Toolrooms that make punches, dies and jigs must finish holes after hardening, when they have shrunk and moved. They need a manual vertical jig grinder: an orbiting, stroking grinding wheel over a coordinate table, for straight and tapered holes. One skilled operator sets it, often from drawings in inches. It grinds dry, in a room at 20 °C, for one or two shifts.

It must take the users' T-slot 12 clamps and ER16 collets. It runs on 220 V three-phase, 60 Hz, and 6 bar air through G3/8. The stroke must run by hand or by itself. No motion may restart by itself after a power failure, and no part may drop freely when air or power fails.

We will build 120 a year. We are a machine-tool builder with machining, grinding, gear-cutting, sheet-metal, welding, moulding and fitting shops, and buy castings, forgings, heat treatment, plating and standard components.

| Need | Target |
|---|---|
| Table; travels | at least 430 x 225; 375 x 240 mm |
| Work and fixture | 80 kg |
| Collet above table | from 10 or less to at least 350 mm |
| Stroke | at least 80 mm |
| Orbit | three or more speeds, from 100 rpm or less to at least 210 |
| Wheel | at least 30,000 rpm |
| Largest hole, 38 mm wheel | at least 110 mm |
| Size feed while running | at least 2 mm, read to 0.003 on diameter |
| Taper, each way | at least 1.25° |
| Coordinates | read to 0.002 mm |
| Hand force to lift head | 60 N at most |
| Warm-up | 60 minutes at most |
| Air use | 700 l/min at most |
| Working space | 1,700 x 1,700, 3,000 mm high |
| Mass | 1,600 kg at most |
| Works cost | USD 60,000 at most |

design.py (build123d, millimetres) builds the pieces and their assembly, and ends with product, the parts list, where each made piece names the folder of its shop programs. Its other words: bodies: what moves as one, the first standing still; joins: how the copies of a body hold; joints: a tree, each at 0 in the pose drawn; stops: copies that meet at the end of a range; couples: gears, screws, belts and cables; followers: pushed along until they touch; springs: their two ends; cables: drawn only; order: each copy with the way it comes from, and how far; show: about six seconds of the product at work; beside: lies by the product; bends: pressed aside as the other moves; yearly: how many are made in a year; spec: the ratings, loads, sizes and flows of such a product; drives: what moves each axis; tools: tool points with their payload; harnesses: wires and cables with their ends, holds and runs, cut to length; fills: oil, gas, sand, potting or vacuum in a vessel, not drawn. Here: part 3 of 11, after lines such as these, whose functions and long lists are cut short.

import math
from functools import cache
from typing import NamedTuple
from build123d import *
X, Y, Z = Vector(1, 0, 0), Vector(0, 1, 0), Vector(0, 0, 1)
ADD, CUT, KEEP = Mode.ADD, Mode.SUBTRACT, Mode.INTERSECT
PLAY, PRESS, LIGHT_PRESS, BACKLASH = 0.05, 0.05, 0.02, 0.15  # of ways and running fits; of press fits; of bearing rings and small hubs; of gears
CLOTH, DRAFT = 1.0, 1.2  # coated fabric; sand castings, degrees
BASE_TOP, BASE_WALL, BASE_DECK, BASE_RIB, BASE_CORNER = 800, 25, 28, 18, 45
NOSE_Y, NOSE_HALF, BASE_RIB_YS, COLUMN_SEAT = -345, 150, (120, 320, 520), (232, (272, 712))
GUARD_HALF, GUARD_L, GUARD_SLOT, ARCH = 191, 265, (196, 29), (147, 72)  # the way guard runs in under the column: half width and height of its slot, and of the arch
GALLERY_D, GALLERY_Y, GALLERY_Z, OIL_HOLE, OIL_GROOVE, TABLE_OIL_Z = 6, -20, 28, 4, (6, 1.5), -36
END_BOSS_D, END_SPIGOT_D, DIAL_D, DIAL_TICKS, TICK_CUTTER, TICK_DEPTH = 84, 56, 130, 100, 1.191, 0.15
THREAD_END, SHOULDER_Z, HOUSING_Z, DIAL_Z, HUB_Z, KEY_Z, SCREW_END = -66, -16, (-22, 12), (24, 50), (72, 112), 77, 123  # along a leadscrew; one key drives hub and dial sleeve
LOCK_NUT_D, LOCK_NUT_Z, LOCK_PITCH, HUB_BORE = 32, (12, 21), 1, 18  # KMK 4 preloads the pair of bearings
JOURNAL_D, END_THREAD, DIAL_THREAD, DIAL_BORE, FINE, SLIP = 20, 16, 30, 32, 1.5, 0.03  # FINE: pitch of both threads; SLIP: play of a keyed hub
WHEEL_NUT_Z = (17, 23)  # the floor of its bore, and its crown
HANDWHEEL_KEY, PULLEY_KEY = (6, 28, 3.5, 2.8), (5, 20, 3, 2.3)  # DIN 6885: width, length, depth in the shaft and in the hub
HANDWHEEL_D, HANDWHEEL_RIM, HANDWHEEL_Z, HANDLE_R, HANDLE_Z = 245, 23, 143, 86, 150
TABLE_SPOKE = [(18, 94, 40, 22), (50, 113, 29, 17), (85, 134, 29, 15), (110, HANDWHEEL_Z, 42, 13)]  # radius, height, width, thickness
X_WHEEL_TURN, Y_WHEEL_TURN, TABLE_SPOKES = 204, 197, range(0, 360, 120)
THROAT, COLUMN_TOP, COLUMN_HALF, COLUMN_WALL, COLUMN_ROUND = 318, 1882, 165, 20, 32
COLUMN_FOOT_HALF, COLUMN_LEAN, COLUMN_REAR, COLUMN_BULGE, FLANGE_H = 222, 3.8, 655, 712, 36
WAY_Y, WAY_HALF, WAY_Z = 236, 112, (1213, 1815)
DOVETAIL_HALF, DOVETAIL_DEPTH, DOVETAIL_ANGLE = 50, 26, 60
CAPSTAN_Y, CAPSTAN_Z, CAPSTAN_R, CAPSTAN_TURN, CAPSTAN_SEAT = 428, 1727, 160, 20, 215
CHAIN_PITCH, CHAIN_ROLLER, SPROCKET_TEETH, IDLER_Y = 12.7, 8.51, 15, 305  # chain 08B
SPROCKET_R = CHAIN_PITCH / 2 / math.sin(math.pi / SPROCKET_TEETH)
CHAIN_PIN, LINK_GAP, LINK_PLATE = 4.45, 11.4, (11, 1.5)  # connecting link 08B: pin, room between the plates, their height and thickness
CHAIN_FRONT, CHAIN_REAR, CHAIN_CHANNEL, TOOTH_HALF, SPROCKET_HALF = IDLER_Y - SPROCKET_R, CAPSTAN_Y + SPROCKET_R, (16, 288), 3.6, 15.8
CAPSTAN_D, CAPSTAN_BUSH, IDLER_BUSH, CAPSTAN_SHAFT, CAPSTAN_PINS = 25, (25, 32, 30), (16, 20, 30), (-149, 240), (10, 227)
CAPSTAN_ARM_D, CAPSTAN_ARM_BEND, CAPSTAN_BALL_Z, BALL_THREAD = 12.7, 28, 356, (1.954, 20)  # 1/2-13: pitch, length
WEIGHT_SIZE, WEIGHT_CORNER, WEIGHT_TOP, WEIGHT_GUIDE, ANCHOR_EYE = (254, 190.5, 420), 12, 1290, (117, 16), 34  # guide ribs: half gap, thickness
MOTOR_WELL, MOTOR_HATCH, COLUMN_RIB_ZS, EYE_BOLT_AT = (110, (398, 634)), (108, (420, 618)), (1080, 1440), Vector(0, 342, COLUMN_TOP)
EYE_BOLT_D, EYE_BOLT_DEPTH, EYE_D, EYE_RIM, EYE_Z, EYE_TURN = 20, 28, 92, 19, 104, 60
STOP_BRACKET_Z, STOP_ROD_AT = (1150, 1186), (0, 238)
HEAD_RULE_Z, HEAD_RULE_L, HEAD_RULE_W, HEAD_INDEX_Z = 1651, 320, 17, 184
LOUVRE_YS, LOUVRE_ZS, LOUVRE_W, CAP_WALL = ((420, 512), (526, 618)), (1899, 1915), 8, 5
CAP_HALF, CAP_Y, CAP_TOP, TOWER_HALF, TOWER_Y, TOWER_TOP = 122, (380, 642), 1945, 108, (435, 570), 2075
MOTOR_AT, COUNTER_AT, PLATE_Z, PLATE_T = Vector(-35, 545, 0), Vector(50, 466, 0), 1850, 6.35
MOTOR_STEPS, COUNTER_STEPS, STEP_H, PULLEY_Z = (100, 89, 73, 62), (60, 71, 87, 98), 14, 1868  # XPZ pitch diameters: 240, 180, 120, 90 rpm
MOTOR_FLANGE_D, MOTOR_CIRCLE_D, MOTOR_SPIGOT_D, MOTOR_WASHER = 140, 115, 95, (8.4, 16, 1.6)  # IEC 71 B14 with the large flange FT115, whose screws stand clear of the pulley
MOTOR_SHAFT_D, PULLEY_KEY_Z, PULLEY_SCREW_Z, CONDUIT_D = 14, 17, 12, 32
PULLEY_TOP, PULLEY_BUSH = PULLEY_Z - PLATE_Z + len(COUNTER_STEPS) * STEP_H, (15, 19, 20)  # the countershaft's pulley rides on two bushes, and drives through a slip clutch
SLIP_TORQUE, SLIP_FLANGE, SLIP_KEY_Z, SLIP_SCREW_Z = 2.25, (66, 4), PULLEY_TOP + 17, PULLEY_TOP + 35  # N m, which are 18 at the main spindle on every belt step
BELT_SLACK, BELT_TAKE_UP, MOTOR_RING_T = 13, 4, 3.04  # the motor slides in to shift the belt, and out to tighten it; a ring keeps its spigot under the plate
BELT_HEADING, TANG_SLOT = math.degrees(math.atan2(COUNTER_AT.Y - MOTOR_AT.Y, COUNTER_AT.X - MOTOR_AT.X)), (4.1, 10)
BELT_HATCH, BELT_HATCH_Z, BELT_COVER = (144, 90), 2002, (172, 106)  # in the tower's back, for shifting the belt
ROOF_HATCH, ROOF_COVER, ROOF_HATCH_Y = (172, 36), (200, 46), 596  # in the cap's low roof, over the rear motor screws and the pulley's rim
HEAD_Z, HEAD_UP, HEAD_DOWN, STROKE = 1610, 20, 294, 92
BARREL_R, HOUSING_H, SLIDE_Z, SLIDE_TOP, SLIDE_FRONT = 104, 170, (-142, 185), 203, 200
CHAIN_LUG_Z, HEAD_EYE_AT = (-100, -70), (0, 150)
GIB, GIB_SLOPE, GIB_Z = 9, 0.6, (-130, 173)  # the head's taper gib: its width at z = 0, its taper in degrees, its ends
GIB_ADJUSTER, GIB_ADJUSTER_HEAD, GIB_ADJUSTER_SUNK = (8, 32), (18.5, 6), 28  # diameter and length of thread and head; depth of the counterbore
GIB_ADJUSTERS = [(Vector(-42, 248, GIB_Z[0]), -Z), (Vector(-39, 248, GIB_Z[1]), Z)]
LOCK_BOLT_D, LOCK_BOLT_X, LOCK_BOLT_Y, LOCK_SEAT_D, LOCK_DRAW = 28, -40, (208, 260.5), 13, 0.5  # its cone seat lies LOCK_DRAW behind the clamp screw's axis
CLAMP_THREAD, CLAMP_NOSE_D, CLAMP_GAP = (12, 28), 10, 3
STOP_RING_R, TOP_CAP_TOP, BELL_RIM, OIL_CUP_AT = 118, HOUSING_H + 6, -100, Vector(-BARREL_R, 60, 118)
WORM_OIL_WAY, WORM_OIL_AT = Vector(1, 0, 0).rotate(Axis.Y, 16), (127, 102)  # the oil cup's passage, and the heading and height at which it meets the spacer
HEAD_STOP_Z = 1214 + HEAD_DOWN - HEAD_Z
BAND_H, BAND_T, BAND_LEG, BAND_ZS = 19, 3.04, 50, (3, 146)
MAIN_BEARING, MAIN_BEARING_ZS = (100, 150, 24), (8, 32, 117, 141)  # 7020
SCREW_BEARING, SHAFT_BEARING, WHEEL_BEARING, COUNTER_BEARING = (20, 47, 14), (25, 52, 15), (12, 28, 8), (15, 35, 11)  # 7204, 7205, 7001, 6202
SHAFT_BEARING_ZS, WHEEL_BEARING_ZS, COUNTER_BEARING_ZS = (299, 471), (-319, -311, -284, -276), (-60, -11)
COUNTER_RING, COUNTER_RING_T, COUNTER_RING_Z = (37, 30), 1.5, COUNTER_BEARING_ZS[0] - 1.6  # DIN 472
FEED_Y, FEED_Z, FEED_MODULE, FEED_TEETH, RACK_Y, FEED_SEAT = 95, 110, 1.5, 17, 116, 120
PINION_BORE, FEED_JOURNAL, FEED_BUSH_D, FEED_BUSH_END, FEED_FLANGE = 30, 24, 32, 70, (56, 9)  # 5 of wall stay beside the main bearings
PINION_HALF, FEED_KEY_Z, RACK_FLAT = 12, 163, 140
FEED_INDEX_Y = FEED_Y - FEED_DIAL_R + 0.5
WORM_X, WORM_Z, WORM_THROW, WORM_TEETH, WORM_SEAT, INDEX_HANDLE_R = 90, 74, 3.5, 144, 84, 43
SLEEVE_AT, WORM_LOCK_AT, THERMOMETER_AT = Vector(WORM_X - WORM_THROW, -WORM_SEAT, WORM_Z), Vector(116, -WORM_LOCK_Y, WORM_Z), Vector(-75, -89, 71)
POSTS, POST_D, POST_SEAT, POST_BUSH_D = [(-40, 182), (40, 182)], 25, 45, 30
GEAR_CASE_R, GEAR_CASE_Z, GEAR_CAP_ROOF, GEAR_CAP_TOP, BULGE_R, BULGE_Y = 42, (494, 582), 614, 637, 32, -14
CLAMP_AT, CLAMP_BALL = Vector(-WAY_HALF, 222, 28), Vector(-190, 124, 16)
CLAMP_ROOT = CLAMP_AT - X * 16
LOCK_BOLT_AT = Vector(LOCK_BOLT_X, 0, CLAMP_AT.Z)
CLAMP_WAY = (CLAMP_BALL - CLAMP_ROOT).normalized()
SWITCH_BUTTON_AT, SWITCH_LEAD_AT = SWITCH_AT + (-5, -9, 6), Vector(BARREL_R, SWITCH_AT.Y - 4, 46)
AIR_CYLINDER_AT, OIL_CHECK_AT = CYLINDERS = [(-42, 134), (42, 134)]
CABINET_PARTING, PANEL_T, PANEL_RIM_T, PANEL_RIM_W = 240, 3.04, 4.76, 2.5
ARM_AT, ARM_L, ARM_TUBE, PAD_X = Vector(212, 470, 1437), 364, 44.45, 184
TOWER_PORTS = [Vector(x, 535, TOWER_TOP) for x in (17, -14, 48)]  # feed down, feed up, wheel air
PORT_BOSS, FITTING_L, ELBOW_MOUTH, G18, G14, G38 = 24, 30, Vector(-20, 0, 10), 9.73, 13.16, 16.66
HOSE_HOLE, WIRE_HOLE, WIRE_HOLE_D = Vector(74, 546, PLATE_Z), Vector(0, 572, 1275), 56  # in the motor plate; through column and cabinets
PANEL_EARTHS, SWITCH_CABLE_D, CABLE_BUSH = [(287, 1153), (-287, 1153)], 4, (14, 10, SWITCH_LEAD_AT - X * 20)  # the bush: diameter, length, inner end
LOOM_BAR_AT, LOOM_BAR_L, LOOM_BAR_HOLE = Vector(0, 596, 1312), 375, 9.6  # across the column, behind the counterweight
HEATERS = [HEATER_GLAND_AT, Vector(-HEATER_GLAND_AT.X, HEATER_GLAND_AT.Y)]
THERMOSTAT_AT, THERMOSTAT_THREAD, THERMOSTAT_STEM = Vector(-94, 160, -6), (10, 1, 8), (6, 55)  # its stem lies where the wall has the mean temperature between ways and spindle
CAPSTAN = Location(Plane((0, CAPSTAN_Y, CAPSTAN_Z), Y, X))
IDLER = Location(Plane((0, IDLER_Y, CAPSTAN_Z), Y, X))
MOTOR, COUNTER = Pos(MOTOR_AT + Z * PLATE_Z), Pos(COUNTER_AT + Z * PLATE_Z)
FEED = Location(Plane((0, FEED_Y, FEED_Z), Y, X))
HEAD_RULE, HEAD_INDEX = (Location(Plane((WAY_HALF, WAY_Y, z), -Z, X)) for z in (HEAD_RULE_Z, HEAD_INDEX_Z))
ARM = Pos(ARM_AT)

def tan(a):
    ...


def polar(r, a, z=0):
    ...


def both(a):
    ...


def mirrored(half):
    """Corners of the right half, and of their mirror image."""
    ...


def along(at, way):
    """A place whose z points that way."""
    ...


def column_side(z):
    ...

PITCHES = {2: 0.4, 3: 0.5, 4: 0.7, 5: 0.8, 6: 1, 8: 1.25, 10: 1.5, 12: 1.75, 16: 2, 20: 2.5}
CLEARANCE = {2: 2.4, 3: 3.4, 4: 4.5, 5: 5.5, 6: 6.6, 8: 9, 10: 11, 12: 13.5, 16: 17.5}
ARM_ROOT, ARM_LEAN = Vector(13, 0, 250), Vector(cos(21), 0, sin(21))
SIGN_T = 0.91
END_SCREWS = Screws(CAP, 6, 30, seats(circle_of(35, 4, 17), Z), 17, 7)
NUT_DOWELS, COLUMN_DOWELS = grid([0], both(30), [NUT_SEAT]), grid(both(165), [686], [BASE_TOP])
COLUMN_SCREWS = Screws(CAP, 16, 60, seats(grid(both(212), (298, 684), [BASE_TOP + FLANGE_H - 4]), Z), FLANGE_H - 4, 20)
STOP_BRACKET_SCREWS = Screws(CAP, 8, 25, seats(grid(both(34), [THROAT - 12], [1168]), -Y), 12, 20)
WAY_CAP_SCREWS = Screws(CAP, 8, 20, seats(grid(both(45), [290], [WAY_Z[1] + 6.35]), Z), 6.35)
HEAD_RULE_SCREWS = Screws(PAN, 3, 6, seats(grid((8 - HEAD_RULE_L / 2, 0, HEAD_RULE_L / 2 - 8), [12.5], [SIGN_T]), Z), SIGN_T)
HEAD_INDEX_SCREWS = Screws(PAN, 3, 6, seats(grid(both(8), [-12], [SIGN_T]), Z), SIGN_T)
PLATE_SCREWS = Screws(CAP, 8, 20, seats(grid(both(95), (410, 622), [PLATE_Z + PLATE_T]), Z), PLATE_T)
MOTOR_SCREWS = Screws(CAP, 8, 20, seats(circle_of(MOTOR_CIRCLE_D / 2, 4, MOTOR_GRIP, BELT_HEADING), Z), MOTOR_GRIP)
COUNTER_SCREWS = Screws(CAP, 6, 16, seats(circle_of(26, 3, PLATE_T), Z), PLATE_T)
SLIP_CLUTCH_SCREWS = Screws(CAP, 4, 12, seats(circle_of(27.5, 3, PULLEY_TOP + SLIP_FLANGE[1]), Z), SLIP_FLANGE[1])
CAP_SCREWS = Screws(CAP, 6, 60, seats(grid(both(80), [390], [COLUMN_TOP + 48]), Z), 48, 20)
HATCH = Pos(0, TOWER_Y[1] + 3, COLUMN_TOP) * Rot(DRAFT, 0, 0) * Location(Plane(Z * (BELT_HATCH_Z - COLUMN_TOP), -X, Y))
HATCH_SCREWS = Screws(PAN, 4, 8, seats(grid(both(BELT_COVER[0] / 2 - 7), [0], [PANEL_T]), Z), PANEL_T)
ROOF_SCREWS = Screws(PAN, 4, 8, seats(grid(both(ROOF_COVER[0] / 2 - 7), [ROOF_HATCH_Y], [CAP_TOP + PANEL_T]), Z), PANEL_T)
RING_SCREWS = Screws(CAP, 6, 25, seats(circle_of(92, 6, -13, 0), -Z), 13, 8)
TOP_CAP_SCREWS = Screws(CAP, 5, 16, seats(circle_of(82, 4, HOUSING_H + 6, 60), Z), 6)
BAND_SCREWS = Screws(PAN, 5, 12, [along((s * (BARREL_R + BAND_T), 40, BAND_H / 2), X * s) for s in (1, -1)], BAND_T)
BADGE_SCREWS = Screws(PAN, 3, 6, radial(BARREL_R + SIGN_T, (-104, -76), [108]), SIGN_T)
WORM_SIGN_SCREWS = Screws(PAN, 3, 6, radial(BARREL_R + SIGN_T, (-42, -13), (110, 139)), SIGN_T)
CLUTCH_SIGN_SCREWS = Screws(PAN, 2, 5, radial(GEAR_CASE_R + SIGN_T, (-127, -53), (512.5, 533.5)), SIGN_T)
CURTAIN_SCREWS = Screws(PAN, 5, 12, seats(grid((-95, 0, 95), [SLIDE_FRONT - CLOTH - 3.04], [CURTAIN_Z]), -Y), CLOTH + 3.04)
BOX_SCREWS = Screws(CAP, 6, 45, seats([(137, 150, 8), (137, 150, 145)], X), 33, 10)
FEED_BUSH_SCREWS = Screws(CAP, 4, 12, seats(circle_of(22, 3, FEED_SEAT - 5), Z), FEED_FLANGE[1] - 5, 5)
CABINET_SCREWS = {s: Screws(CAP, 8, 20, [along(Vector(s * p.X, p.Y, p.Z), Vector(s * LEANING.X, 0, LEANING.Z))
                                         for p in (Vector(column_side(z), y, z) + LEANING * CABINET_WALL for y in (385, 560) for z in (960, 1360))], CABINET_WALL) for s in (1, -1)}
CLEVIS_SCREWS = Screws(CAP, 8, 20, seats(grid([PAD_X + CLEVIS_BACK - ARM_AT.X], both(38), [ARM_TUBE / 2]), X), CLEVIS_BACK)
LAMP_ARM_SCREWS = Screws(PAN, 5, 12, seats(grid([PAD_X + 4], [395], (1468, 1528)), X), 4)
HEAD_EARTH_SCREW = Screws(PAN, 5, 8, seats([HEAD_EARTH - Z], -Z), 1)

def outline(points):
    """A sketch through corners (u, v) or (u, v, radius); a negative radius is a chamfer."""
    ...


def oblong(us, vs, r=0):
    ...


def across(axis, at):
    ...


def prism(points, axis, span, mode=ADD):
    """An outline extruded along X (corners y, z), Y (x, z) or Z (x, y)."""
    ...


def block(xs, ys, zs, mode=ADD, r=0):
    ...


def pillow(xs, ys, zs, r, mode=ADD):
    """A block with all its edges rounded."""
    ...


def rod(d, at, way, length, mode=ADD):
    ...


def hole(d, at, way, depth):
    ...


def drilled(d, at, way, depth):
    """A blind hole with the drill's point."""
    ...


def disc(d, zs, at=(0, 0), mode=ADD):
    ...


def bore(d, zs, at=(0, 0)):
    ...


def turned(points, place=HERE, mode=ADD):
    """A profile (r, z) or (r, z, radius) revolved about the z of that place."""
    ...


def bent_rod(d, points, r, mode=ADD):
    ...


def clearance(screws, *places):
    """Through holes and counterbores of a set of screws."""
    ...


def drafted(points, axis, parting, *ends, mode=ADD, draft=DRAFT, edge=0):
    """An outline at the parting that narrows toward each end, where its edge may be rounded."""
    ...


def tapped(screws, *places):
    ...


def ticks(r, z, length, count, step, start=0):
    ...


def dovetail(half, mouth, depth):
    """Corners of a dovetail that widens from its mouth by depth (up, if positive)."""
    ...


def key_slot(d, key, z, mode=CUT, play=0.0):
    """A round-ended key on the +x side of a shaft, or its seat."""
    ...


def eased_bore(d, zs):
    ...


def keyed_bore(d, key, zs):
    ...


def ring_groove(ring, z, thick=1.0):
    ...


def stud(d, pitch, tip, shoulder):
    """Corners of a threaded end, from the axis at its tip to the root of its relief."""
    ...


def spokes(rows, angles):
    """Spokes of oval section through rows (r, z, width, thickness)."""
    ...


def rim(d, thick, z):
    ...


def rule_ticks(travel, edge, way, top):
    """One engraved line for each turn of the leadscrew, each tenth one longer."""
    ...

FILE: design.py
def make_bearing_housing():
    seat, spigot, (back, front) = SCREW_BEARING[1] / 2, END_SPIGOT_D / 2 - 0.02, HOUSING_Z
    with BuildPart() as part:  # housing seat 7204
        turned([(19, back), (spigot, back, -1), (spigot, 0), (END_BOSS_D / 2, 0, -0.5), (END_BOSS_D / 2, front, -0.5), (seat, front, -0.5), (seat, SHOULDER_Z), (19, SHOULDER_Z)])
        clearance(END_SCREWS)
    return part.part


def make_screw_lock_nut():
    with BuildPart() as part:
        bush(JOURNAL_D, LOCK_NUT_D, LOCK_NUT_Z)
        with BuildSketch(Plane.XY.offset(LOCK_NUT_Z[1])) as slots, PolarLocations(LOCK_NUT_D / 2, 4):
            Rectangle(4, 4)
        extrude(slots.sketch, LOCK_NUT_Z[0] - LOCK_NUT_Z[1], mode=CUT)
    return part.part


def vernier_ticks():
    return DIAL_D / 2, DIAL_Z[0] - 0.5, -4, 11, 0.9 * 360 / DIAL_TICKS, 90


def dial_ticks():
    return DIAL_D / 2, DIAL_Z[0], 4, DIAL_TICKS, 360 / DIAL_TICKS, 0


def make_vernier_plate():
    back, front = HOUSING_Z[1], DIAL_Z[0] - 0.5
    with BuildPart() as part:  # also clamps the bearings' outer rings; shimmed to nip them by 0.03
        turned([(19, back, -0.5), (DIAL_D / 2, back, -4), (DIAL_D / 2, front), (19, front)])
        clearance(END_SCREWS)
        ticks(*vernier_ticks())
    return part.part


def make_dial_sleeve():
    r, seat, (back, front) = HUB_BORE / 2, (DIAL_BORE - SLIP) / 2, DIAL_Z
    with BuildPart() as part:
        turned([(r, LOCK_NUT_Z[1]), (14, LOCK_NUT_Z[1], -0.5), (14, back, 1), (25, back, -0.5), (25, back + 4, -0.5), (seat, back + 4), (seat, front - 4, -0.5),
                *stud(DIAL_THREAD, FINE, HUB_Z[0], front - 4)[:0:-1], (r, HUB_Z[0], -0.5)])
        block((0, r + HANDWHEEL_KEY[3]), both(HANDWHEEL_KEY[0] / 2), (LOCK_NUT_Z[1], HUB_Z[0]), CUT)
    return part.part


def make_table_dial():
    r, (back, front) = DIAL_BORE / 2, DIAL_Z
    with BuildPart() as part:
        turned([(r, back + 4, -0.5), (26, back + 4), (26, back, -0.5), (DIAL_D / 2, back), (DIAL_D / 2, front - 2, -2), (45, front - 2), (43, front), (r, front)])
        ticks(*dial_ticks())
    return part.part


def make_dial_nut():
    r, back = DIAL_THREAD / 2, DIAL_Z[1]
    with BuildPart() as part:  # knurled; it clamps the dial at its zero
        turned([(r, back), (38, back, -1), (38, back + 12, -1), (28, back + 12, 1), (28, back + 20, -1), (r, back + 20)])
    return part.part


def table_handwheel_casting():
    with BuildPart() as part:
        turned([(0, HUB_Z[0]), (24, HUB_Z[0]), (32.5, 92, 12), (33, HUB_Z[1], 3), (0, HUB_Z[1])])
        rim(HANDWHEEL_D, HANDWHEEL_RIM, HANDWHEEL_Z)
        spokes(TABLE_SPOKE, TABLE_SPOKES)
        turned([(0, 124), (12, 124, 3), (13, HANDWHEEL_Z), (12.7, HANDLE_Z), (0, HANDLE_Z)], Pos(HANDLE_R, 0))
        bore(57, (HUB_Z[1], HANDLE_Z))
    return part.part


def make_table_handwheel():
    with BuildPart() as part:
        add(table_handwheel_casting())
        keyed_bore(HUB_BORE, HANDWHEEL_KEY, HUB_Z)  # keyed hub 18
        hole(10, (HANDLE_R, 0, HANDLE_Z), -Z, 20)
    return part.part


def make_handwheel_nut():
    floor, top = WHEEL_NUT_Z
    with BuildPart() as part:  # knurled
        turned([(END_THREAD / 2, 0), (27, 0, -1), (27, top - 2, 3), (6, top), (0, top), (0, floor), (END_THREAD / 2, floor)])
    return part.part


def make_feed_wheel_nut():
    """A set screw in its centre locks it against the pinion's end."""
    floor, top = WHEEL_NUT_Z
    with BuildPart() as part:
        add(make_handwheel_nut())
        hole(6, Z * top, -Z, top - floor)
    return part.part


def make_handle():
    with BuildPart() as part:
        turned([*stud(10, PITCHES[10], -15, 0), (9, 0, -0.5), (9, 5), (5, 14, 14), (13.5, 55, 30), (8, 72, 8), (0, 72)])
    return part.part

def make_index_handle():
    with BuildPart() as part:
        turned([*stud(6, PITCHES[6], -8, 0), (7, 0, -0.5), (7, 3), (4, 10, 9), (12.5, 36, 13), (6, 49, 7), (0, 49)])
    return part.part


# Column

def column_body(wall):
    knee = BASE_TOP + (COLUMN_FOOT_HALF - COLUMN_HALF) / tan(COLUMN_LEAN)
    top, foot, rear, bulge = COLUMN_TOP - 1.5 * wall, BASE_TOP - wall, COLUMN_REAR - wall, COLUMN_BULGE - wall
    with BuildPart() as body:
        prism([(0, foot), (column_side(foot) - wall, foot), (COLUMN_HALF - wall, knee, 2000), (COLUMN_HALF - wall, top), (0, top)], Y, (THROAT + wall, 900))
        extrude(across(X, 0) * outline([(0, foot), (rear, foot), (rear, 1470, 200), (bulge, 1610, 200), (bulge, top), (0, top)]), 300, dir=polar(1, -DRAFT), mode=KEEP)
        fillet([e for e in body.edges() if e.center().X > 1 and (e.center().Z > top - 1 or e.bounding_box().size.Z > 1)], COLUMN_ROUND - wall)
        mirror(about=Plane.YZ)
    return body.part


def column_room():
    """The core: ring ribs, the counterweight's guides and the frame under the motor plate are left standing."""
    (gap, thick), (half, ys) = WEIGHT_GUIDE, MOTOR_WELL
    with BuildPart() as ribs:
        for z in COLUMN_RIB_ZS:
            block(both(250), (THROAT, 720), (z - 8, z + 8))
            block(both(column_side(z) - 2 * COLUMN_WALL), (THROAT + 36, COLUMN_REAR - 2 * COLUMN_WALL), (z - 8, z + 8), CUT, 20)
        for s in (1, -1):
            block((s * gap, s * 250), (CHAIN_REAR - thick / 2, CHAIN_REAR + thick / 2), (BASE_TOP + 40, 1610), r=5)
        block(both(half + 16), (ys[0] - 18, ys[1] + 16), (PLATE_Z - 22, COLUMN_TOP), r=20)
        rod(50, CAPSTAN.position - X * COLUMN_HALF, X, 46)  # far bearing of the capstan shaft
        pillow(both(26), (THROAT, EYE_BOLT_AT.Y + 24), (COLUMN_TOP - 50, COLUMN_TOP), 8)  # boss of the eye bolt
    with BuildPart() as room:
        add(column_body(COLUMN_WALL))
        for s in (1, -1):  # behind the ways
            pillow((s * 52, s * 92), (274, 360), (WAY_Z[0] + 22, WAY_Z[1] - 26), 8)
        pillow(both(36), (306, 360), (WAY_Z[0] + 22, CAPSTAN_Z - 65), 8)
        pillow(both(140), (302, 360), (BASE_TOP + 20, 910), 10)
        add(ribs.part, mode=CUT)
    return room.part


def column_casting():
    """Parted at x = 0."""
    with BuildPart() as part:
        add(column_body(0))
        with BuildPart(mode=Mode.PRIVATE) as hood:  # the cross slide runs in under it
            prism(mirrored([(188, BASE_TOP), (158, 932, 40)]), Y, (280, 340))
            fillet([e for e in hood.faces().sort_by(Axis.Y)[0].edges() if e.center().Z > BASE_TOP + 1], 16)
        add(hood.part)
        fillet([e for e in part.edges(Select.NEW) if e.center().Z > BASE_TOP + 1], 14)
        block(both(COLUMN_SEAT[0] - 2), (COLUMN_SEAT[1][0] + 2, COLUMN_SEAT[1][1] - 4), (BASE_TOP, BASE_TOP + FLANGE_H), r=26)
        prism(mirrored([(WAY_HALF, WAY_Y), (WAY_HALF, THROAT + 0.5, 18), (WAY_HALF + 20, THROAT + 0.5), (WAY_HALF + 20, THROAT + 10)]), Z, WAY_Z)
        turned([(0, 150), (56, 150), (56, COLUMN_HALF - 1), (36, COLUMN_HALF + 1, 16), (27, CAPSTAN_SEAT), (0, CAPSTAN_SEAT)], CAPSTAN)
        drafted(oblong((377, 523), (1427, 1541), 11), X, 160, PAD_X, draft=2)
        add(column_room(), mode=CUT)
        prism([(x, BASE_TOP + z, r) for x, z, r in mirrored([(GUARD_SLOT[0], 0, 0), (*GUARD_SLOT, 4), (ARCH[0], GUARD_SLOT[1], 4), (*ARCH, 28)])], Y, (270, 355), CUT)
        block(both(DOVETAIL_HALF - 4), (200, WAY_Y + DOVETAIL_DEPTH - 4), WAY_Z, CUT, 5)
        block(both(CHAIN_CHANNEL[0] - 4), (200, CHAIN_CHANNEL[1] - 4), WAY_Z, CUT, 5)
        prism(oblong(both(CHAIN_CHANNEL[0] - 4), (CAPSTAN_Z - 41, CAPSTAN_Z + 41), 8), Y, (WAY_Y, 345), CUT)
        block(both(MOTOR_WELL[0] - 4), (MOTOR_WELL[1][0] + 4, MOTOR_WELL[1][1] - 4), (PLATE_Z + 4, COLUMN_TOP), CUT, 10)
        block(both(MOTOR_HATCH[0]), MOTOR_HATCH[1], (PLATE_Z - 30, COLUMN_TOP), CUT, 40)
        hole(CAPSTAN_BUSH[1] - 8, CAPSTAN.position + X * CAPSTAN_SEAT, -X, 80)
    return part.part


def column_ways():
    """Sections of the dovetail, the chain's channel and the two oil grooves."""
    half, floor = CHAIN_CHANNEL
    return [dovetail(DOVETAIL_HALF - 1 / tan(DOVETAIL_ANGLE), WAY_Y - 1, DOVETAIL_DEPTH + 1), oblong(both(half), (WAY_Y, floor)), *(oblong((s * 76, s * 80), (WAY_Y - 1, WAY_Y + 2)) for s in (1, -1))]


def idler_window():
    return oblong(both(CHAIN_CHANNEL[0]), (CAPSTAN_Z - 45, CAPSTAN_Z + 45), 10.5)


def make_column():
    with BuildPart() as part:
        add(column_casting())
        with BuildPart(mode=CUT):
            for corners in column_ways():
                prism(corners, Z, WAY_Z)
            prism(idler_window(), Y, (WAY_Y, 345))
            block(both(MOTOR_WELL[0]), MOTOR_WELL[1], (PLATE_Z, COLUMN_TOP), r=13)
            rod(IDLER_BUSH[0], IDLER.position + X * 140, -X, 186)
            rod(CAPSTAN_BUSH[1], CAPSTAN.position + X * CAPSTAN_SEAT, -X, CAPSTAN_SEAT - CAPSTAN_SHAFT[0] + 1)
            rod(EYE_BOLT_D, EYE_BOLT_AT, -Z, EYE_BOLT_DEPTH + 10)
            rod(WIRE_HOLE_D, WIRE_HOLE - X * 250, X, 500)
            rod(LOOM_BAR_HOLE, LOOM_BAR_AT - X * 250, X, 500)
            for at in COLUMN_DOWELS:
                rod(12, at, Z, FLANGE_H)
        clearance(COLUMN_SCREWS)
        for screws in (STOP_BRACKET_SCREWS, WAY_CAP_SCREWS, PLATE_SCREWS, CAP_SCREWS, LAMP_ARM_SCREWS, *CABINET_SCREWS.values()):
            tapped(screws)
        tapped(CLEVIS_SCREWS, ARM)
        tapped(HEAD_RULE_SCREWS, HEAD_RULE)
    return part.part


def column_cap_body(wall):
    with BuildPart() as body:
        for half, ys, top, r in ((CAP_HALF, CAP_Y, CAP_TOP, 20), (TOWER_HALF + 3, (TOWER_Y[0] - 3, TOWER_Y[1] + 3), TOWER_TOP, 16)):
            drafted(oblong(both(half - wall), (ys[0] + wall, ys[1] - wall), 22 - wall), Z, COLUMN_TOP, top - wall, edge=r - wall)
    return body.part


def column_cap_casting():
    with BuildPart() as part:
        add(column_cap_body(0))
        add(column_cap_body(CAP_WALL), mode=CUT)
        drafted(on_roof(ROOF_HATCH), Z, CAP_TOP, CAP_TOP - CAP_WALL - 1, draft=3, mode=CUT)
        for seat in CAP_SCREWS.seats:
            x, y, z = seat.position
            drafted(oblong((x - 9, x + 9), (CAP_Y[0] + 3, y + 9), 3), Z, z - 3, COLUMN_TOP)
            turned([(0, z - 10), (7.7, z - 10), (8, z), (7.2, z + 5), (0, z + 5)], Pos(x, y + 1))
        for at, d, depth in ((COUNTER_AT, 36, 15), *((port, 24, PORT_BOSS) for port in TOWER_PORTS)):
            turned([(0, -depth), (d / 2, -depth), (d / 2 + 0.6, -2), (0, -2)], Pos(at.X, at.Y, TOWER_TOP))
    return part.part


def louvres():
    return [oblong(ys, (z - LOUVRE_W / 2, z + LOUVRE_W / 2), LOUVRE_W / 2 - 0.1) for ys in LOUVRE_YS for z in LOUVRE_ZS]


def belt_hatch():
    return oblong(both(BELT_HATCH[0] / 2), [BELT_HATCH_Z + z for z in both(BELT_HATCH[1] / 2)], 10)


def make_belt_cover():
    with BuildPart() as part:
        block(*(both(side / 2) for side in BELT_COVER), (0, PANEL_T), r=10)
        clearance(HATCH_SCREWS)
    return part.part


def on_roof(size):
    return oblong(both(size[0] / 2), [ROOF_HATCH_Y + y for y in both(size[1] / 2)], 7)


def make_roof_cover():
    with BuildPart() as part:
        prism(on_roof(ROOF_COVER), Z, (CAP_TOP, CAP_TOP + PANEL_T))
        clearance(ROOF_SCREWS)
    return part.part


def make_column_cap():
    with BuildPart() as part:
        add(column_cap_casting())
        clearance(CAP_SCREWS)
        for corners in louvres():
            prism(corners, X, both(130), CUT)
        prism(belt_hatch(), Y, (TOWER_Y[1] - CAP_WALL - 2, CAP_Y[1]), CUT)
        tapped(HATCH_SCREWS, HATCH)
        tapped(ROOF_SCREWS)
        hole(24, COUNTER_AT + Z * TOWER_TOP, -Z, 15)
        for at in TOWER_PORTS:
            hole(G14, at, -Z, PORT_BOSS)  # G1/4 port
    return part.part


def make_motor_plate():
    (half, ys), travel = MOTOR_WELL, BELT_SLACK + BELT_TAKE_UP
    with BuildPart() as part:  # the motor slides in its slots to tighten the belt
        block(both(half - 2), (ys[0] + 2, ys[1] - 2), (PLATE_Z, PLATE_Z + PLATE_T), r=12)
        with BuildSketch(Plane(MOTOR * Pos(polar(travel / 2 - BELT_TAKE_UP, BELT_HEADING)))):
            SlotCenterToCenter(travel, 32, rotation=BELT_HEADING)
            with Locations(*[tuple(seat.position)[:2] for seat in MOTOR_SCREWS.seats]):
                SlotCenterToCenter(travel, CLEARANCE[MOTOR_SCREWS.d], rotation=BELT_HEADING)
        extrude(amount=PLATE_T, mode=CUT)
        hole(30, COUNTER.position, Z, PLATE_T)
        hole(CONDUIT_D + 1, HOSE_HOLE, Z, PLATE_T)
        clearance(PLATE_SCREWS)
        clearance(COUNTER_SCREWS, COUNTER)
    return part.part


def make_motor_ring():
    with BuildPart() as part:
        bush(MOTOR_SPIGOT_D + 0.5, MOTOR_FLANGE_D, (0, MOTOR_RING_T), 0)
        clearance(MOTOR_SCREWS)
    return part.part


def make_motor_case():
    flange, spigot = MOTOR_FLANGE_D / 2, (MOTOR_SPIGOT_D - SLIP) / 2
    with BuildPart() as part:  # IEC 71 B14
        turned([(0, -215), (68, -215, 12), (68, -18), (flange, -18), (flange, 0), (spigot, 0), (spigot, 3), (40, 3), (40, 0), (7.6, 0), (7.6, -40), (0, -40)])
        tapped(MOTOR_SCREWS)
    return part.part


def make_motor_shaft():
    with BuildPart() as part:
        turned([(0, -39.9), (7.5, -39.9), (7.5, 0), (MOTOR_SHAFT_D / 2, 0), (MOTOR_SHAFT_D / 2, 30, -0.5), (0, 30)])
        key_slot(MOTOR_SHAFT_D, PULLEY_KEY, PULLEY_KEY_Z, ADD, 0.02)
    return part.part


def belt_section(d, angle, depths):
    """Corners of an SPZ groove or belt: 8.5 wide at the pitch diameter d, from 2 above it down to each depth."""
    return [(d / 2 + r, s * (4.25 + r * tan(angle / 2))) for s in (-1, 1) for r in depths[::-s]]


def pulley(steps):
    z0 = PULLEY_Z - PLATE_Z
    with BuildPart() as part:
        grooves = [(r, z0 + (k + 0.5) * STEP_H + z) for k, d in enumerate(steps) for r, z in ((d / 2 + 2, -STEP_H / 2), *belt_section(d, 38 if d > 80 else 34, (2, -9)), (d / 2 + 2, STEP_H / 2))]
        turned([(0, 3), (14, 3, -0.5), (14, z0), *grooves, (0, PULLEY_TOP)])
    return part.part


def make_motor_pulley():
    with BuildPart() as part:
        add(pulley(MOTOR_STEPS))
        keyed_bore(MOTOR_SHAFT_D, PULLEY_KEY, (3, PULLEY_TOP))
        hole(5, (0, 0, PULLEY_SCREW_Z), Y, 15)
    return part.part


def countershaft_pulley_blank():
    with BuildPart() as part:
        add(pulley(COUNTER_STEPS))
        eased_bore(PULLEY_BUSH[1], (3, PULLEY_TOP))
    return part.part


def make_countershaft_pulley():
    with BuildPart() as part:
        add(countershaft_pulley_blank())
        tapped(SLIP_CLUTCH_SCREWS)
    return part.part


def make_slip_clutch():
    flange_d, flange = SLIP_FLANGE
    with BuildPart() as part:
        turned([(0, 0), (flange_d / 2, 0), (flange_d / 2, flange), (21, flange), (21, 30, -1), (14, 30), (14, 40, -0.5), (0, 40)], Pos(0, 0, PULLEY_TOP))
        keyed_bore(COUNTER_BEARING[0], PULLEY_KEY, (PULLEY_TOP, PULLEY_TOP + 40))
        hole(5, Z * SLIP_SCREW_Z, Y, 15)
        clearance(SLIP_CLUTCH_SCREWS)
    return part.part


def make_belt():
    span = COUNTER_AT - MOTOR_AT
    big, small = MOTOR_STEPS[0] / 2, COUNTER_STEPS[0] / 2
    wrap = math.degrees(math.acos((big - small) / span.length))
    with BuildPart() as part:
        with BuildLine() as path:
            a = ThreePointArc(*(polar(big, BELT_HEADING + t) for t in (wrap, 180, -wrap)))
            b = ThreePointArc(*(span + polar(small, BELT_HEADING + t) for t in (-wrap, 0, wrap)))
            Line(a @ 1, b @ 0)
            Line(b @ 1, a @ 0)
        sweep(Rot(0, 0, BELT_HEADING + wrap) * (Plane.XZ * outline(belt_section(2 * big, 36, (2, -6)))), path.wire())
    return part.part


def make_countershaft_housing():
    (_, d, width), low = COUNTER_BEARING, COUNTER_BEARING_ZS[0]
    with BuildPart() as part:  # housing seats 6202
        turned([(d / 2, low - 5, -0.5), (24, low - 5, -1), (24, -18, 2), (32, -18, -1), (32, 0, -0.5), (d / 2, 0, -0.5), (d / 2, -width), (14, -width), (14, low + width), (d / 2, low + width)])
        ring_groove(COUNTER_RING, COUNTER_RING_Z, COUNTER_RING_T)
        tapped(COUNTER_SCREWS)
    return part.part


def make_countershaft():
    r, low, top = COUNTER_BEARING[0] / 2, COUNTER_BEARING_ZS[0], TOWER_TOP - PLATE_Z - 22
    with BuildPart() as part:  # shaft seats 6202
        turned([(0, low - 5), (10, low - 5, -0.5), (10, low), (r, low), (r, 0), (r - SLIP / 2, 1), (r - SLIP / 2, top, -1), (0, top)])
        key_slot(2 * r, PULLEY_KEY, SLIP_KEY_Z)
        block(both(8), both(TANG_SLOT[0] / 2), (top - TANG_SLOT[1], top), CUT)  # takes the flexible shaft's tang
    return part.part


def make_flexible_shaft_ferrule():
    with BuildPart() as part:
        turned([(6.05, -8), (12, -8), (12, 0), (16, 0), (16, 10), (13, 14), (13, 40), (0, 40), (0, 30), (8.05, 30), (8.05, 19.9), (6.05, 19.9)])
    return part.part


def make_flexible_shaft_tang():
    with BuildPart() as part:
        disc(12, (-21, 20))
        disc(16, (20, 29.9))
        block(both(5.5), both(2), (-31, -21))
    return part.part


def sprocket_blank(bore_d):
    tip = SPROCKET_R + 0.4 * CHAIN_ROLLER
    with BuildPart() as part:
        turned([(r, z, *edge) for z, r, *edge in mirrored([(SPROCKET_HALF, bore_d / 2, -0.5), (SPROCKET_HALF, 20, -1), (TOOTH_HALF, 20, 1), (TOOTH_HALF, tip - 5), (TOOTH_HALF - 1.3, tip)])])
    return part.part


def tooth_gaps():
    """ISO 606: a seat for the roller, and flanks that curve away from it."""
    seat, flank, half_angle = 0.505 * CHAIN_ROLLER + 0.05, 0.12 * CHAIN_ROLLER * (SPROCKET_TEETH + 2), 65 - 45 / SPROCKET_TEETH
    way = polar(1, 180 - half_angle)
    with BuildSketch() as gap:
        with BuildLine():
            lip = ThreePointArc(way * seat, *(way * (seat + flank) + polar(flank, turn - half_angle) for turn in (14, 28)))
            mirror(about=Plane.XZ)
            ThreePointArc(lip @ 0, (-seat, 0), ((lip @ 0).X, -(lip @ 0).Y))
            Line(lip @ 1, ((lip @ 1).X, -(lip @ 1).Y))
        make_face()
    return [Rot(0, 0, 360 * k / SPROCKET_TEETH) * Pos(SPROCKET_R, 0) * gap.face() for k in range(SPROCKET_TEETH)]


def sprocket(bore_d):
    with BuildPart() as part:  # chain 08B
        add(sprocket_blank(bore_d))
        extrude(tooth_gaps(), TOOTH_HALF + 1, both=True, mode=CUT)
    return part.part


def make_idler_sprocket():
    return sprocket(IDLER_BUSH[1])


def make_capstan_sprocket():
    with BuildPart() as part:
        add(sprocket(CAPSTAN_D))
        hole(6, (0, -21, CAPSTAN_PINS[0]), Y, 42)
    return part.part


def make_capstan_shaft():
    r, (start, end) = (CAPSTAN_D - PLAY) / 2, CAPSTAN_SHAFT
    with BuildPart() as part:
        turned([(0, start), (r, start, -1.5), (r, end, -1.5), (0, end)])
        for z in CAPSTAN_PINS:
            hole(6, (0, -21, z), Y, 42)
    return part.part


def make_capstan_collar():
    with BuildPart() as part:
        turned(oblong((CAPSTAN_D / 2, 20), (0, 16), -0.5))
        hole(6, (0, 0, 8), Y, 21)
    return part.part


def arm_sockets():
    return [(ARM_ROOT.rotate(Axis.Z, CAPSTAN_TURN + 90 * k), ARM_LEAN.rotate(Axis.Z, CAPSTAN_TURN + 90 * k)) for k in range(4)]


def make_capstan_hub():
    r, back, floor = CAPSTAN_D / 2, CAPSTAN_SEAT + 0.2, CAPSTAN_SHAFT[1] + 1
    with BuildPart() as part:  # the arms are brazed in
        turned([(r, back, -0.5), (24, back, -0.5), (24, 238, 1), (31, 240, 1), (31, 266, 6), (6, 271), (0, 271), (0, floor), (r, floor)])
        hole(6, (0, -25, CAPSTAN_PINS[1]), Y, 50)
        for at, way in arm_sockets():
            drilled(CAPSTAN_ARM_D + 0.1, at + way * 30, -way, 30)
    return part.part


def capstan_arm_path():
    return [ARM_ROOT, ARM_ROOT + ARM_LEAN * ((CAPSTAN_R - ARM_ROOT.X) / ARM_LEAN.X), (CAPSTAN_R, 0, CAPSTAN_BALL_Z)]


def make_capstan_arm():
    with BuildPart() as part:
        bent_rod(CAPSTAN_ARM_D, capstan_arm_path(), CAPSTAN_ARM_BEND)
    return part.part


def make_ball_knob(d, stem):
    with BuildPart() as part:
        Sphere(d / 2)
        bore(stem, (-d, 0))
    return part.part


def weight_grooves():
    gap, thick = WEIGHT_GUIDE
    return [oblong((s * (gap - 3), s * (gap + 20)), both(thick / 2 + 3)) for s in (1, -1)]


def make_counterweight():
    w, d, h = WEIGHT_SIZE
    with BuildPart() as part:  # continuous-cast bar, as heavy as the head
        block(both(w / 2), both(d / 2), (-h, 0), r=WEIGHT_CORNER)
        for corners in weight_grooves():
            prism(corners, Z, (-h, 0), CUT)
        bore(12, (-36, 0))
    return part.part


def make_chain_anchor():
    with BuildPart() as part:  # its tongue takes the pin of the chain's connecting link
        turned([*stud(12, PITCHES[12], -26, 20), (8, 20, -0.5), (8, ANCHOR_EYE + 6, -2), (0, ANCHOR_EYE + 6)])
        for s in (1, -1):
            block((s * 5.6, s * 9), both(9), (ANCHOR_EYE - 8, ANCHOR_EYE + 6), CUT)
        hole(4.5, (-6, 0, ANCHOR_EYE), X, 12)
    return part.part


def link_plate(side):
    with BuildSketch(Plane((side * LINK_GAP / 2, 0, ANCHOR_EYE + CHAIN_PITCH / 2), Z, X * side)) as plate:
        SlotCenterToCenter(CHAIN_PITCH, LINK_PLATE[0])
    extrude(plate.sketch, LINK_PLATE[1])


def make_chain_link():
    with BuildPart() as part:
        link_plate(-1)
        for z in (ANCHOR_EYE, ANCHOR_EYE + CHAIN_PITCH):
            rod(CHAIN_PIN, (-LINK_GAP / 2, 0, z), X, LINK_GAP + 3.5)
    return part.part


def make_chain_link_plate():
    with BuildPart() as part:
        link_plate(1)
        for z in (ANCHOR_EYE, ANCHOR_EYE + CHAIN_PITCH):
            hole(CHAIN_PIN - LIGHT_PRESS, Z * z, X, LINK_GAP)
    return part.part


def head_stop_bracket_casting():
    with BuildPart() as part:
        drafted(mirrored([(15.5, 222, 14), (15.5, THROAT - 22, 8), (48, THROAT - 16, 6), (48, THROAT + 3)]), Z, sum(STOP_BRACKET_Z) / 2, STOP_BRACKET_Z[0], STOP_BRACKET_Z[1] + 2, draft=2)
    return part.part


def make_head_stop_bracket():
    with BuildPart() as part:
        add(head_stop_bracket_casting())
        block(both(50), (200, THROAT), STOP_BRACKET_Z, KEEP)
        bore(8, STOP_BRACKET_Z, STOP_ROD_AT)
        clearance(STOP_BRACKET_SCREWS)
    return part.part


def make_head_rule():
    with BuildPart() as part:  # the head's height is read on it
        block(both(HEAD_RULE_L / 2), (0.5, HEAD_RULE_W), (0, SIGN_T), r=1)
        clearance(HEAD_RULE_SCREWS)
        rule_ticks(HEAD_UP + HEAD_DOWN, 0.5, 1, SIGN_T)
    return part.part


def make_head_index():
    with BuildPart() as part:
        prism(mirrored([(14, -18, 1), (14, -6, 1), (7, -6), (7, 0, 1)]), Z, (0, SIGN_T))
        clearance(HEAD_INDEX_SCREWS)
        block(both(0.15), (-7.5, -0.5), (SIGN_T - 0.3, SIGN_T), CUT)
    return part.part


def make_way_cap():
    with BuildPart() as part:  # closes the dovetail and stops the head
        block(both(72), (WAY_Y + 1, 308), (WAY_Z[1], WAY_Z[1] + WAY_CAP_SCREWS.grip), r=6)
        clearance(WAY_CAP_SCREWS)
    return part.part


def make_eye_bolt():
    r, neck = EYE_BOLT_D / 2, EYE_Z - (EYE_D - EYE_RIM) / 2
    with BuildPart() as part:
        turned([(0, -EYE_BOLT_DEPTH), (r, -EYE_BOLT_DEPTH, -2), (r, neck), (0, neck)])
        turned(oblong((EYE_D / 2 - EYE_RIM, EYE_D / 2), both(r + 1), EYE_RIM / 2 - 0.25), Location(Plane(Z * EYE_Z, Z, X)))
    return part.part


def make_head_stop_nut():
    with BuildPart() as part:  # knurled
        turned([(4, 0), (14, 0, -1), (14, 12, -1), (10, 12), (10, 14), (4, 14)])
    return part.part


# Head housing

def u_shape(r, back, zs, mode=ADD):
    """Round in front, with straight sides to the back."""
    with BuildSketch(Plane.XY.offset(zs[0])) as plan:
        with BuildLine():
            ThreePointArc((-r, 0), (0, -r), (r, 0))
            Polyline((r, 0), (r, back), (-r, back), (-r, 0))
        make_face()
    extrude(plan.sketch, zs[1] - zs[0], dir=Z, mode=mode)


def head_housing_casting():
    """Parted at x = 0."""
    with BuildPart() as part:
        u_shape(BARREL_R, 215, (0, HOUSING_H))
        turned([(0, 0), (23, 0), (25, 20), (25, 130, 40), (12, 165), (0, 165)], along(SLEEVE_AT, Y))
        fillet(part.edges(Select.NEW), 5)
        turned([(0, 0), (18, 0), (18.5, 12, 25), (25, 34, 25), (24, 66), (0, 66)], along(THERMOMETER_AT, Y))
        fillet(part.edges(Select.NEW), 8)
        prism([(SLIDE_FRONT, SLIDE_Z[0]), (WAY_Y - PLAY, SLIDE_Z[0]), (WAY_Y - PLAY, SLIDE_TOP), (216, SLIDE_TOP, 5), (216, -8), (SLIDE_FRONT, -8)], X, both(WAY_HALF))
        prism([(135, 0), (135, -6), (SLIDE_FRONT - 8, -14, 30), (SLIDE_FRONT, -66), (220, -66), (220, HOUSING_H), (200, HOUSING_H), (200, 0)], X, both(BARREL_R))
        prism(dovetail(DOVETAIL_HALF - 0.1, WAY_Y - PLAY, DOVETAIL_DEPTH - 1), Z, SLIDE_Z)
        prism(oblong((255, CHAIN_CHANNEL[1] - 2), CHAIN_LUG_Z, 2), X, both(CHAIN_CHANNEL[0] - 3))  # lug for the chain's anchor
        turned([(0, -16), (15.4, -16), (15, 0), (0, 0)], along(WORM_LOCK_AT, X))
        turned([(0, 60), (50, 60), (50, BARREL_R - 1), (42.4, BARREL_R + 3, 6), (42, FEED_SEAT), (0, FEED_SEAT)], FEED)
        turned([(0, 0), (12, 0), (12.5, 10), (0, 10)], along(CLAMP_AT, X))
        bore(MAIN_BEARING[1] - 10, (0, HOUSING_H))
        pillow(both(84), (140, 198), (-100, 115), 14, CUT)  # cored from below, with a rib round the rack
        for xs, front in (((22, 76), 120), ((-76, -22), 108)):
            pillow(xs, (88, 162), (-100, 82), 10, CUT)
            pillow((xs[0] + 1, xs[1] - 1), (front, 161), (40, 137), 10, CUT)
    return part.part


def head_gib_seat(root=GIB - DOVETAIL_HALF, floor=WAY_Y - PLAY):
    """Corners of the room beside the left flank, which meets the plane of the flat ways at root."""
    ys = (floor, WAY_Y + DOVETAIL_DEPTH + 4)
    return [*((root - (y - WAY_Y) / tan(DOVETAIL_ANGLE), y) for y in ys), *((root - 28, y) for y in ys[::-1])]


def head_gib_room():
    with BuildPart() as part:
        prism(head_gib_seat(), Z, (SLIDE_Z[0] - 5, SLIDE_Z[1] + 5))
    return part.part.rotate(Axis.Y, GIB_SLOPE)


def feed_bores():
    """Diameter and floor: of the bush's flange, the bush, the pinion's room and its far journal."""
    return [(FEED_FLANGE[0] + 1, FEED_SEAT - FEED_FLANGE[1]), (FEED_BUSH_D, FEED_BUSH_END - 1), (PINION_BORE, -PINION_HALF - 0.1), (16, -52)]


def feed_index_line():
    return oblong((FEED_SEAT - 9, FEED_SEAT + 1), (FEED_Z - 0.6, FEED_Z + 0.6), 0.59)


def head_stop_recess():
    return oblong(both(17), (218, 275), 6)


def thermostat_flat():
    return oblong((THERMOSTAT_AT.Y - 30, THERMOSTAT_AT.Y + 13), (THERMOSTAT_AT.Z - 20, THERMOSTAT_AT.Z))

def make_head_housing():
    with BuildPart() as part:
        add(head_housing_casting())
        bore(MAIN_BEARING[1], (0, HOUSING_H))
        hole(38, SLEEVE_AT, Y, WORM_SEAT + 22)
        hole(8, WORM_LOCK_AT, -X, 20)
        for d, floor in feed_bores():
            hole(d, FEED.position + X * FEED_SEAT, -X, FEED_SEAT - floor)
        tapped(FEED_BUSH_SCREWS, FEED)
        prism(feed_index_line(), Y, (FEED_INDEX_Y - 3, FEED_INDEX_Y), CUT)
        bore(26, (0, HOUSING_H), (0, RACK_Y))
        for at in POSTS:
            bore(POST_D, (HOUSING_H - POST_SEAT, HOUSING_H), at)
        for at, d in ((AIR_CYLINDER_AT, 10), (OIL_CHECK_AT, 10), (HEAD_EYE_AT, 12)):  # for the piston rods and an eye bolt
            bore(d, (HOUSING_H - 26, HOUSING_H), at)
        hole(10, THERMOMETER_AT, Y, 30)
        hole(8, OIL_CUP_AT, X, 12)
        hole(OIL_HOLE, OIL_CUP_AT + Z, WORM_OIL_WAY, 68)  # falls to the worm wheel
        prism(head_stop_recess(), Z, (SLIDE_Z[0], HEAD_STOP_Z), CUT)  # comes down on the stop nuts
        bore(10, (HEAD_STOP_Z, SLIDE_TOP), STOP_ROD_AT)
        bore(12, CHAIN_LUG_Z, (0, CHAIN_FRONT))
        add(head_gib_room(), mode=CUT)
        for (at, out), z in zip(GIB_ADJUSTERS, SLIDE_Z):
            hole(GIB_ADJUSTER_HEAD[0] + 1.5, (at.X, at.Y, z), -out, GIB_ADJUSTER_SUNK)
            hole(GIB_ADJUSTER[0], (at.X, at.Y, z), -out, GIB_ADJUSTER_SUNK + GIB_ADJUSTER[1])
        hole(LOCK_BOLT_D, LOCK_BOLT_AT + Y * (LOCK_BOLT_Y[0] - 2), Y, 60)
        hole(CLAMP_THREAD[0], CLAMP_AT, X, CLAMP_THREAD[1] + 10)
        hole(CLAMP_NOSE_D, CLAMP_AT, X, LOCK_BOLT_X - CLAMP_AT.X)
        for at in HEATERS:  # pockets
            hole(16, at, Z, 16)
            hole(10, at, Z, 100)
        prism(thermostat_flat(), X, (THERMOSTAT_AT.X - 15, 0), CUT)
        hole(THERMOSTAT_THREAD[0], THERMOSTAT_AT, Z, THERMOSTAT_THREAD[2] + 4)
        drilled(THERMOSTAT_STEM[0], THERMOSTAT_AT, Z, THERMOSTAT_STEM[1] + 2)
        hole(CABLE_BUSH[0], SWITCH_LEAD_AT, -X, 30)
        for screws in (RING_SCREWS, TOP_CAP_SCREWS, BADGE_SCREWS, WORM_SIGN_SCREWS, BOX_SCREWS, CURTAIN_SCREWS, HEAD_EARTH_SCREW):
            tapped(screws)
        tapped(HEAD_INDEX_SCREWS, HEAD_INDEX)
        tapped(BAND_SCREWS, *[Pos(0, 0, z) for z in BAND_ZS])
    return part.part


def head_gib_section():
    ys = (WAY_Y, WAY_Y + DOVETAIL_DEPTH - 0.2)
    return [*((-DOVETAIL_HALF - (y - WAY_Y) / tan(DOVETAIL_ANGLE), y) for y in ys), *((0, y) for y in ys[::-1])]


def make_head_gib():
    """Backed by the housing from end to end, and set between two screws: one turn takes up 0.013 of play."""
    with BuildPart() as part:
        prism(head_gib_section(), Z, GIB_Z)
        add(head_gib_room(), mode=KEEP)
    return part.part


def head_gib_screw_blank():
    (d, length), (head_d, head) = GIB_ADJUSTER, GIB_ADJUSTER_HEAD
    with BuildPart() as part:
        turned([*stud(d, PITCHES[d], -length, 0), (head_d / 2, 0), (head_d / 2, head, -0.5), (0, head)])
    return part.part


def make_head_gib_screw():
    head = GIB_ADJUSTER_HEAD[1]
    with BuildPart() as part:
        add(head_gib_screw_blank())
        prism(driver_slot(), Z, (head - 2.5, head), CUT)
    return part.part


def lock_bolt_blank():
    r, (front, back) = (LOCK_BOLT_D - PLAY) / 2, LOCK_BOLT_Y
    with BuildPart() as part:
        turned([(0, front), (r, front, -1), (r, back, -0.5), (0, back)], along((0, 0, 0), Y))
    return part.part


def lock_bolt_notch():
    return head_gib_seat(GIB - DOVETAIL_HALF - LOCK_BOLT_AT.rotate(Axis.Y, -GIB_SLOPE).X, WAY_Y - 0.5)


def make_head_lock_bolt():
    """The clamp screw's point draws it into its bore; its hook presses the gib on the column's flank, and so pulls the head onto the flat ways and the right flank."""
    r = LOCK_BOLT_D / 2
    with BuildPart() as part:
        add(lock_bolt_blank())
        prism(lock_bolt_notch(), Z, both(r), CUT)
        turned([(0, -r), (1.5, -r), (1.5, r - LOCK_SEAT_D / 2 + 1.5), (LOCK_SEAT_D / 2, r), (0, r)], along(Y * (CLAMP_AT.Y + LOCK_DRAW), -X), CUT)
    return part.part


def bush(inside, outside, zs, edge=0.5):
    turned(oblong((inside / 2, outside / 2), zs, -edge))


def make_head_clamp_screw():
    (d, length), nose = CLAMP_THREAD, (CLAMP_NOSE_D - PLAY) / 2
    apex = LOCK_BOLT_X - CLAMP_AT.X - (LOCK_BOLT_D - LOCK_SEAT_D) / 2 - LOCK_DRAW
    with BuildPart() as part:
        turned([(0, -30), (14, -30, 3), (14, -CLAMP_GAP, -0.5), *stud(d, PITCHES[d], length, -CLAMP_GAP)[:1:-1], (d / 2, length - 1), (nose, length),
                (nose, apex - nose), (2, apex - 2), (0, apex - 2)], along((0, 0, 0), X))
        hole(CAPSTAN_ARM_D, CLAMP_ROOT - CLAMP_AT - CLAMP_WAY * 4, CLAMP_WAY, 34)
    return part.part


def make_head_clamp_lever():
    length = (CLAMP_BALL - CLAMP_ROOT).length
    with BuildPart() as part:
        turned([(0, 0), (CAPSTAN_ARM_D / 2, 0, -1), (CAPSTAN_ARM_D / 2, length, -1), (0, length)])
    return part.part


def make_heater_band():
    with BuildPart() as part:
        u_shape(BARREL_R + BAND_T, BAND_LEG, (0, BAND_H))
        u_shape(BARREL_R, BAND_LEG, (0, BAND_H), CUT)
        clearance(BAND_SCREWS)
    return part.part


def sign(r, heading, z, half_angle, half_height, screws, oval=False):
    """A thin plate rolled to a barrel."""
    def shape(out):
        half = out * tan(half_angle)
        face = Face(Wire([Edge.make_ellipse(half, half_height)])) if oval else outline(oblong(both(half), both(half_height), 2)).face()
        return Plane(polar(out, heading, z), polar(1, heading + 90), polar(1, heading)) * face
    with BuildPart() as part:
        loft([shape(0.7 * r), shape(1.1 * r)])
        turned(oblong((r, r + SIGN_T), (z - 50, z + 50)), Rot(0, 0, 90), KEEP)
        clearance(screws)
    return part.part


def make_oval_plate():
    return sign(BARREL_R, -90, 108, 17.5, 19, BADGE_SCREWS, True)


def make_worm_notice():
    return sign(BARREL_R, -27.5, 124.5, 17, 19, WORM_SIGN_SCREWS)


def make_clutch_notice():
    return sign(GEAR_CASE_R, -90, 523, 42, 14, CLUTCH_SIGN_SCREWS)


def make_thermometer():
    with BuildPart() as part:
        turned([(0, -24), (5, -24), (5, 0), (20.5, 0), (20.5, 13, 2), (17.5, 13), (17.5, 10), (0, 10)])
    return part.part


def make_instrument_face(d):
    with BuildPart() as part:
        disc(d, (0, 1))
        with BuildSketch(Plane.XY.offset(1)):
            with PolarLocations(0.42 * d, 11, -45, 270, endpoint=True):
                Rectangle(0.1 * d, 0.6)
        extrude(amount=-0.3, mode=CUT)
        prism([(0.15 * d, 0.11 * d), (0.11 * d, 0.15 * d), (-0.25 * d, -0.24 * d), (-0.24 * d, -0.25 * d)], Z, (1, 1.6))
    return part.part


def make_oil_cup():
    with BuildPart() as part:
        rod(8, (8, 0, 0), -X, 22)
        turned([(0, -7), (6, -7), (8, 4), (8, 20, 2), (0, 22)], Pos(-14, 0, 0))
    return part.part
